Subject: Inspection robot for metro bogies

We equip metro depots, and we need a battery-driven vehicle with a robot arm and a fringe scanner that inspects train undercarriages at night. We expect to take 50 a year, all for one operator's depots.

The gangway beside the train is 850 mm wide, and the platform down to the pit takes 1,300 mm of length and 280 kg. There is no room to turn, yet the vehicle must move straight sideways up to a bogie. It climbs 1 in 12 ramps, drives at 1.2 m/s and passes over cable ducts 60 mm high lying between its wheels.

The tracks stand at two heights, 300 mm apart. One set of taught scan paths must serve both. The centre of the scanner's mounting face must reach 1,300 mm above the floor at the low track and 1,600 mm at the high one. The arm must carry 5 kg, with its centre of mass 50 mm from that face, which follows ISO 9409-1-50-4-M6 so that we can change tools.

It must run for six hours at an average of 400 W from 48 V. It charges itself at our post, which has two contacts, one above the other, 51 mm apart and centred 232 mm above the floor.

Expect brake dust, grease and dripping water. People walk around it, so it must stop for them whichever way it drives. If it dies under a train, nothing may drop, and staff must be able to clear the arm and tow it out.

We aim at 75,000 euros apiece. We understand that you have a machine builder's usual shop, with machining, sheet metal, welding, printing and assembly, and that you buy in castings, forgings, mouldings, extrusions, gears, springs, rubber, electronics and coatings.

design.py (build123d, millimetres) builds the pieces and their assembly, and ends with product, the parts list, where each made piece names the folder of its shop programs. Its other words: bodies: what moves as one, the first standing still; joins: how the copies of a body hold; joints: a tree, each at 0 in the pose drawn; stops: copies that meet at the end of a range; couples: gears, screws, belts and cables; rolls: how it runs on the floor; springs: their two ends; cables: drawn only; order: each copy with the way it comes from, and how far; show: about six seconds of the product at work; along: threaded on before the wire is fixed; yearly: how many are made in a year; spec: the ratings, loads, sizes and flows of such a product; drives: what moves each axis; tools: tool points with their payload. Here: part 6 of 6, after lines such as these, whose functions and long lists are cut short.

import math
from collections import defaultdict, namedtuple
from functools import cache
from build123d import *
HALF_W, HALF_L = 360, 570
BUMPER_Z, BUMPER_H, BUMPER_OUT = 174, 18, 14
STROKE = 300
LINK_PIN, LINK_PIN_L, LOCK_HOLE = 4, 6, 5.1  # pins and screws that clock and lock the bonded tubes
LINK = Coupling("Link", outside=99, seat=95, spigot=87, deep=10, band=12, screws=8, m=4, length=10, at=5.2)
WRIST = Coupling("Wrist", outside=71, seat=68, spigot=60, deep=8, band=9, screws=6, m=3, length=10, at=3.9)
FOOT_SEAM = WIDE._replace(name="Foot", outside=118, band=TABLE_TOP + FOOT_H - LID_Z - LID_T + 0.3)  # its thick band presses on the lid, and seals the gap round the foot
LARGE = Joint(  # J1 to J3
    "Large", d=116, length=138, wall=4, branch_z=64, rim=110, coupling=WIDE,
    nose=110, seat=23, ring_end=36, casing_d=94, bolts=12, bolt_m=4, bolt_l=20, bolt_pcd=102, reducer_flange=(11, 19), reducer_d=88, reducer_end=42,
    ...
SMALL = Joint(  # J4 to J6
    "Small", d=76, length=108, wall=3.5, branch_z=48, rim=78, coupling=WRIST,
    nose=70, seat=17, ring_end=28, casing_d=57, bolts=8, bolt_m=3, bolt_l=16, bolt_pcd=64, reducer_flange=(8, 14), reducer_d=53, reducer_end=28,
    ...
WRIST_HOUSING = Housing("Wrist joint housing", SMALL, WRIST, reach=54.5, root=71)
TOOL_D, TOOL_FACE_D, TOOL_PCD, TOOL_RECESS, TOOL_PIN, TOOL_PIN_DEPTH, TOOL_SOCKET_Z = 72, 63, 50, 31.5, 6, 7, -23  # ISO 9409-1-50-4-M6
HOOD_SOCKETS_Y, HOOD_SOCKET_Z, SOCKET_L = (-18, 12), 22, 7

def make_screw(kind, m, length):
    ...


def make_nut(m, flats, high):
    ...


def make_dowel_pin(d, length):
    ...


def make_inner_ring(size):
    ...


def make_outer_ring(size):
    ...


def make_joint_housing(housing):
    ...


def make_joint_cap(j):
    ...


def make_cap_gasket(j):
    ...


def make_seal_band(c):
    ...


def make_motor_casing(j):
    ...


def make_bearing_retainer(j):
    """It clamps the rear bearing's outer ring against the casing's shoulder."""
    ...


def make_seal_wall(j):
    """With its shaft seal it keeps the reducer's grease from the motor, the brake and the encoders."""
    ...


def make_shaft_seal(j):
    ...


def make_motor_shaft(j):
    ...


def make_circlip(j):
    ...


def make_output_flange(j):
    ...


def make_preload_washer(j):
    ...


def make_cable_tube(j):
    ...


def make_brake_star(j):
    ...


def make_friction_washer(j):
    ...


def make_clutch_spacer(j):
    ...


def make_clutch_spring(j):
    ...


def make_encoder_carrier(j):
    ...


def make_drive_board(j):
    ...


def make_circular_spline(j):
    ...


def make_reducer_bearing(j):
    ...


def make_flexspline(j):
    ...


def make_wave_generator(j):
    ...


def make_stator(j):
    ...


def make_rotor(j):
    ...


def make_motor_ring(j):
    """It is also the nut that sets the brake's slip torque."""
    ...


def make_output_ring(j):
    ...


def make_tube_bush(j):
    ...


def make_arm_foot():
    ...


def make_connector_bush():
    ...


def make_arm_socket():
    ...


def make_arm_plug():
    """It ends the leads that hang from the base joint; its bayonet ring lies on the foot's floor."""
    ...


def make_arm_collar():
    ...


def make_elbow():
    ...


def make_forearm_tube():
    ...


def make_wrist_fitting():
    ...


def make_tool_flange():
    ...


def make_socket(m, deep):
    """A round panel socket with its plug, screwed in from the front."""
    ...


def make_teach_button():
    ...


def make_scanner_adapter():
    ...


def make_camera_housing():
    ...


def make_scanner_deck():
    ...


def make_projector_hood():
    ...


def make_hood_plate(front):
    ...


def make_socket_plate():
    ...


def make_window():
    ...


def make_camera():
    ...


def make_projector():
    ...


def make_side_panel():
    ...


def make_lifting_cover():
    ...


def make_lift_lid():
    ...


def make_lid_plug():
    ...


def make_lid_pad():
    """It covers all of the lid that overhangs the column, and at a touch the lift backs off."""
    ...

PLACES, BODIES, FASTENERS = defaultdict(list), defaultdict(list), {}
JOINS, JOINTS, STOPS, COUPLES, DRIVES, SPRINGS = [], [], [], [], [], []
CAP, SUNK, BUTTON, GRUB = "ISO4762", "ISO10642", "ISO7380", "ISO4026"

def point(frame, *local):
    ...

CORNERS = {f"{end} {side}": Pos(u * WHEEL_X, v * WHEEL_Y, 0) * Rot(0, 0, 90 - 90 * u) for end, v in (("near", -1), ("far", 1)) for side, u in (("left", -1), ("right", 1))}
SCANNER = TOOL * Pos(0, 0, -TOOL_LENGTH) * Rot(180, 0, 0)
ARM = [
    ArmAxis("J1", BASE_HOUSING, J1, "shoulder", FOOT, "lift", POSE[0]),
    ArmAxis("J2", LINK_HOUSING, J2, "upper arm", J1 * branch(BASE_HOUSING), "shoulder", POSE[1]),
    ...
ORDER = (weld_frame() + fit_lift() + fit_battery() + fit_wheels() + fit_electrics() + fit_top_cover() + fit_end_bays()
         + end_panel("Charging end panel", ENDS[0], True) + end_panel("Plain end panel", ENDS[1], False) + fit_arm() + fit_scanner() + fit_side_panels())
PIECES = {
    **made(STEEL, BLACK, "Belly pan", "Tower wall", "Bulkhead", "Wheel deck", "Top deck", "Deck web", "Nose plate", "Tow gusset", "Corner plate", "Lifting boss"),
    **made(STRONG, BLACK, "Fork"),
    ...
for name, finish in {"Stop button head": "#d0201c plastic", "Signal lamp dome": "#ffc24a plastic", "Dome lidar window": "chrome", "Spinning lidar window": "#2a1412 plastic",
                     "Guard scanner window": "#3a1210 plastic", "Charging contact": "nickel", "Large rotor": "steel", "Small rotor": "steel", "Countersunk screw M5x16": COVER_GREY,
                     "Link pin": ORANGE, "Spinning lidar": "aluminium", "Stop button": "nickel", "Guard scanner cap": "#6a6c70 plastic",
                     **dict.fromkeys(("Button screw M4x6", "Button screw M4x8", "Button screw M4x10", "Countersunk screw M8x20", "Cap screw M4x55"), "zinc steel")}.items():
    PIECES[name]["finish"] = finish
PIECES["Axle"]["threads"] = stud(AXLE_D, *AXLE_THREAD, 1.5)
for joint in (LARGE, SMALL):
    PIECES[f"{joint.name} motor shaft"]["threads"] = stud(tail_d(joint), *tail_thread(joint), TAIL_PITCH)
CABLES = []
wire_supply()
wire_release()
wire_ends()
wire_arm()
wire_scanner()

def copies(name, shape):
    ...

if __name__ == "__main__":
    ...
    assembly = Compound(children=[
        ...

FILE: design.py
        *copies("Arm collar", make_arm_collar()),  # Arm collar
        *copies("Link seal band", make_seal_band(LINK)),  # Link seal band
        *copies("Elbow", make_elbow()),  # Elbow
        *copies("Forearm tube", make_forearm_tube()),  # Forearm tube
        *copies("Wrist fitting", make_wrist_fitting()),  # Wrist fitting
        *copies("Small motor casing", make_motor_casing(SMALL)),  # Small motor casing
        *copies("Small bearing retainer", make_bearing_retainer(SMALL)),  # Small bearing retainer
        *copies("Small seal wall", make_seal_wall(SMALL)),  # Small seal wall
        *copies("Small shaft seal", make_shaft_seal(SMALL)),  # Small shaft seal
        *copies("Small circlip", make_circlip(SMALL)),  # Small circlip
        *copies("Small stator", make_stator(SMALL)),  # Small stator
        *copies("Small motor shaft", make_motor_shaft(SMALL)),  # Small motor shaft
        *copies("Small rotor", make_rotor(SMALL)),  # Small rotor
        *copies("Bearing 6803 outer ring", make_outer_ring(SMALL.bearing)),  # Bearing 6803 outer ring
        *copies("Bearing 6803 inner ring", make_inner_ring(SMALL.bearing)),  # Bearing 6803 inner ring
        *copies("Small reducer bearing", make_reducer_bearing(SMALL)),  # Small reducer bearing
        *copies("Small flexspline", make_flexspline(SMALL)),  # Small flexspline
        *copies("Small circular spline", make_circular_spline(SMALL)),  # Small circular spline
        *copies("Small wave generator", make_wave_generator(SMALL)),  # Small wave generator
        *copies("Small output flange", make_output_flange(SMALL)),  # Small output flange
        *copies("Small preload washer", make_preload_washer(SMALL)),  # Small preload washer
        *copies("Wrist joint housing", make_joint_housing(WRIST_HOUSING)),  # Wrist joint housing
        *copies("Small cable tube", make_cable_tube(SMALL)),  # Small cable tube
        *copies("Small brake star", make_brake_star(SMALL)),  # Small brake star
        *copies("Small friction washer", make_friction_washer(SMALL)),  # Small friction washer
        *copies("Small clutch spacer", make_clutch_spacer(SMALL)),  # Small clutch spacer
        *copies("Small clutch spring", make_clutch_spring(SMALL)),  # Small clutch spring
        *copies("Small motor encoder ring", make_motor_ring(SMALL)),  # Small motor encoder ring
        *copies("Small encoder carrier", make_encoder_carrier(SMALL)),  # Small encoder carrier
        *copies("Small tube bush", make_tube_bush(SMALL)),  # Small tube bush
        *copies("Small output encoder ring", make_output_ring(SMALL)),  # Small output encoder ring
        *copies("Small drive board", make_drive_board(SMALL)),  # Small drive board
        *copies("Wrist seal band", make_seal_band(WRIST)),  # Wrist seal band
        *copies("Tool flange", make_tool_flange()),  # Tool flange
        *copies("M8 socket", make_socket(8, SOCKET_L)),  # M8 socket
        *copies("Teach button", make_teach_button()),  # Teach button
        *copies("Dowel pin", make_dowel_pin(TOOL_PIN, 12)),  # Dowel pin
        *copies("Link pin", make_dowel_pin(LINK_PIN, LINK_PIN_L)),  # Link pin
        *copies("Scanner adapter", make_scanner_adapter()),  # Scanner adapter
        *copies("Adapter pin", make_dowel_pin(LINK_PIN, 8)),  # Adapter pin
        *copies("Arm foot", make_arm_foot()),  # Arm foot
        *copies("Foot seal band", make_seal_band(FOOT_SEAM)),  # Foot seal band
        *copies("Connector bush", make_connector_bush()),  # Connector bush
        *copies("Arm socket", make_arm_socket()),  # Arm socket
        *copies("Arm plug", make_arm_plug()),  # Arm plug
        *copies("Lift lid", make_lift_lid()),  # Lift lid
        *copies("Lid pad", make_lid_pad()),  # Lid pad
        *copies("Lid plug", make_lid_plug()),  # Lid plug
        *copies("Large cap gasket", make_cap_gasket(LARGE)),  # Large cap gasket
        *copies("Large joint cap", make_joint_cap(LARGE)),  # Large joint cap
        *copies("Small cap gasket", make_cap_gasket(SMALL)),  # Small cap gasket
        *copies("Small joint cap", make_joint_cap(SMALL)),  # Small joint cap
        *copies("Camera housing", make_camera_housing()),  # Camera housing
        *copies("Window", make_window()),  # Window
        *copies("Camera", make_camera()),  # Camera
        *copies("Socket plate", make_socket_plate()),  # Socket plate
        *copies("Socket nut", make_nut(8, 13, 4)),  # Socket nut
        *copies("Scanner deck", make_scanner_deck()),  # Scanner deck
        *copies("Projector", make_projector()),  # Projector
        *copies("Projector hood", make_projector_hood()),  # Projector hood
        *copies("Hood front plate", make_hood_plate(True)),  # Hood front plate
        *copies("Hood back plate", make_hood_plate(False)),  # Hood back plate
        *copies("Side panel", make_side_panel()),  # Side panel
        *copies("Lifting cover", make_lifting_cover()),  # Lifting cover
        *copies("Button screw M3x8", make_screw(BUTTON, 3, 8)),  # Button screw M3x8
        *copies("Button screw M4x6", make_screw(BUTTON, 4, 6)),  # Button screw M4x6
        *copies("Button screw M4x8", make_screw(BUTTON, 4, 8)),  # Button screw M4x8
        *copies("Button screw M4x10", make_screw(BUTTON, 4, 10)),  # Button screw M4x10
        *copies("Button screw M4x20", make_screw(BUTTON, 4, 20)),  # Button screw M4x20
        *copies("Button screw M5x10", make_screw(BUTTON, 5, 10)),  # Button screw M5x10
        *copies("Button screw M5x20", make_screw(BUTTON, 5, 20)),  # Button screw M5x20
        *copies("Cap screw M2x6", make_screw(CAP, 2, 6)),  # Cap screw M2x6
        *copies("Cap screw M2x12", make_screw(CAP, 2, 12)),  # Cap screw M2x12
        *copies("Cap screw M3x10", make_screw(CAP, 3, 10)),  # Cap screw M3x10
        *copies("Cap screw M3x16", make_screw(CAP, 3, 16)),  # Cap screw M3x16
        *copies("Cap screw M4x6", make_screw(CAP, 4, 6)),  # Cap screw M4x6
        *copies("Cap screw M4x8", make_screw(CAP, 4, 8)),  # Cap screw M4x8
        *copies("Cap screw M4x10", make_screw(CAP, 4, 10)),  # Cap screw M4x10
        *copies("Cap screw M4x12", make_screw(CAP, 4, 12)),  # Cap screw M4x12
        *copies("Cap screw M4x20", make_screw(CAP, 4, 20)),  # Cap screw M4x20
        *copies("Cap screw M4x55", make_screw(CAP, 4, 55)),  # Cap screw M4x55
        *copies("Cap screw M5x10", make_screw(CAP, 5, 10)),  # Cap screw M5x10
        *copies("Cap screw M5x12", make_screw(CAP, 5, 12)),  # Cap screw M5x12
        *copies("Cap screw M5x14", make_screw(CAP, 5, 14)),  # Cap screw M5x14
        *copies("Cap screw M5x16", make_screw(CAP, 5, 16)),  # Cap screw M5x16
        *copies("Cap screw M5x20", make_screw(CAP, 5, 20)),  # Cap screw M5x20
        *copies("Cap screw M5x25", make_screw(CAP, 5, 25)),  # Cap screw M5x25
        *copies("Cap screw M6x12", make_screw(CAP, 6, 12)),  # Cap screw M6x12
        *copies("Cap screw M6x16", make_screw(CAP, 6, 16)),  # Cap screw M6x16
        *copies("Cap screw M6x20", make_screw(CAP, 6, 20)),  # Cap screw M6x20
        *copies("Cap screw M6x25", make_screw(CAP, 6, 25)),  # Cap screw M6x25
        *copies("Cap screw M8x20", make_screw(CAP, 8, 20)),  # Cap screw M8x20
        *copies("Cap screw M8x25", make_screw(CAP, 8, 25)),  # Cap screw M8x25
        *copies("Cap screw M8x30", make_screw(CAP, 8, 30)),  # Cap screw M8x30
        *copies("Countersunk screw M3x6", make_screw(SUNK, 3, 6)),  # Countersunk screw M3x6
        *copies("Countersunk screw M3x8", make_screw(SUNK, 3, 8)),  # Countersunk screw M3x8
        *copies("Countersunk screw M3x10", make_screw(SUNK, 3, 10)),  # Countersunk screw M3x10
        *copies("Countersunk screw M4x10", make_screw(SUNK, 4, 10)),  # Countersunk screw M4x10
        *copies("Countersunk screw M4x12", make_screw(SUNK, 4, 12)),  # Countersunk screw M4x12
        *copies("Countersunk screw M5x16", make_screw(SUNK, 5, 16)),  # Countersunk screw M5x16
        *copies("Countersunk screw M6x14", make_screw(SUNK, 6, 14)),  # Countersunk screw M6x14
        *copies("Countersunk screw M6x30", make_screw(SUNK, 6, 30)),  # Countersunk screw M6x30
        *copies("Countersunk screw M8x20", make_screw(SUNK, 8, 20)),  # Countersunk screw M8x20
        *copies("Set screw M3x4", make_screw(GRUB, 3, 4)),  # Set screw M3x4
        *copies("Set screw M4x6", make_screw(GRUB, 4, 6)),  # Set screw M4x6
        *copies("Set screw M5x12", make_screw(GRUB, 5, 12)),  # Set screw M5x12
        *copies("Set screw M5x16", make_screw(GRUB, 5, 16)),  # Set screw M5x16
    ])

product = {
    "name": "Train undercarriage inspection robot",
    "yearly": 50,
    "pieces": PIECES,
    "bodies": dict(BODIES),
    "joins": JOINS,
    "joints": JOINTS,
    "stops": STOPS,
    "couples": COUPLES,
    "springs": SPRINGS,
    "drives": DRIVES,
    "tools": [{"on": "Tool flange-1", "at": point(SCANNER, 0, 0, 0), "payload_kg": 5}],  # the arm's rating; in use the scanner is 3 kg of it
    "rolls": {"along": [0, 1, 0], "wheels": [[f"{corner} wheel", f"Tyre-{k}"] for k, corner in enumerate(CORNERS, 1)]},
    # 48 V: battery, 60 Ah, 100 A -> fuse block, 100 A -> both converters, 7.5 and 5 A, and the backup and main contactors in series; feed and return are 16 mm2 each.
    # The power switch wakes the battery's protection board.
    # Charging: the dock's contacts, 40 A on 2 x 6 mm2, and the charging socket, 10 A on 2 x 1.5, go to the battery's charge port. It lies behind an ideal diode,
    # so both are dead until a charger feeds them, and the charger's voltage alone wakes the protection board: a flat robot is towed into its dock or plugged in.
    # 48 V drives: main contactor, 100 A peak -> fuses -> each end's two wheel drivers 30 A on 2 x 6 mm2, lift driver 15 A on 2 x 2.5, and a pair for each arm joint.
    # Wheels: each driver has CAN and safe torque off from its hub. A wheel motor takes 9.5 A, 22 A at its peak, on 3 x 1.5 mm2 with a brake pair; its encoder has a cable of its own.
    # Arm: it moves only while the base stands. All its leads pass the connector in its foot, and a CAN pair from the arm controller runs from board to board, on JST GH plugs.
    # Each board drives its stator and brake solenoid and reads both encoders. It pulls the solenoid in with 48 V for 0.1 s, then holds it by pulses of a quarter duty.
    # A large joint takes 12.4 A at rated torque and full speed and 17.7 A at its peak: fuse 20 A, 1.5 mm2, plugs XT30 and MR30, 15 A steady and 30 A peak.
    # A small joint takes 1.5 A and 3.8 A: fuse 5 A, 0.5 mm2, plug Nano-Fit, 6.5 A; its phases have 0.35 mm2.
    # 24 V: converter, 10 A -> computers, switch, safety relay, fans, sensor hubs, and from the vision computer to the scanner, 1.2 A, over the data lead, a screened pair of 0.14 mm2.
    # 12 V: converter, 10 A -> router, and by a lead of its own each lidar. The hubs serve lights, ultrasonic and docking sensors, the ends' guard scanners, bumper edges and far-end controls; the safety relay feeds the flanks' guard scanners.
    # Stop: button, bumper edges, guard scanners and key switch open the safety relay's two channels. The arm controller and the drivers brake to rest at once;
    # 0.5 s later torque is safely off, both contactors drop and every brake closes. The reset button starts it again, if both mirror contacts have closed.
    # How the fields of the flanks' guard scanners follow the steering and let a bogie near is still to be worked out.
    # With a wheel steered past 20 degrees the drivers hold a safely limited 0.3 m/s, and both lidars watch the way.
    # Lift: its driver alone opens the motor's brake and the screw's. It closes the last 30 mm over the cover at 10 mm/s. The lid pad is on the driver's safe direction input:
    # while it is pressed the lift can only rise, and backs off by 50 mm; the raise button, while held, takes it further up.
    # Without power it is wound by a long 6 mm key through the lid's plug, with 4 N m against both closed brakes, and stays wherever it is left.
    # Release: the key switch opens the wheel and steering brakes with 24 V, 3.5 A, for towing; the lift's stay closed. A dead arm is pushed aside against its slipping brake stars.
    "cables": CABLES,
    "order": ORDER,  # cables are laid and plugged as each unit goes in, which no step lists
    "show": [
        {"move": {"roll": 300}, "seconds": 1.2},
        {"move": {"lift": 300, "J1": -30, "J2": -25, "J3": 35, "J4": -10, "J5": 25, "J6": 20}, "seconds": 1.8},
        {"light": True, "seconds": 0.5},
        {"move": {"lift": 120, "J1": 55, "J2": 15, "J3": -15, "J4": 25, "J5": -50, "J6": -45}, "seconds": 1.6},
        {"move": {"lift": 0, **{a.name: 0 for a in ARM}, **{f"{corner} steering": 90 for corner in CORNERS}}, "seconds": 1.6},
    ],
    # The lift's 50 N are the payload's weight, beyond that of carriage and arm.
    "spec": {"size": [2 * (HALF_W + 50), 2 * HALF_L + 2 * BUMPER_OUT, None], "grams": 220000, "volts": 48, "watts": 400, "run_hours": 6, "mates": [["Tool flange-1", "PCD 50"]],
             "work": [{"drive": "lift", "by": "motor", "out": "lift", "travel": STROKE, "newtons": 50, "rated": 1000}]},
}
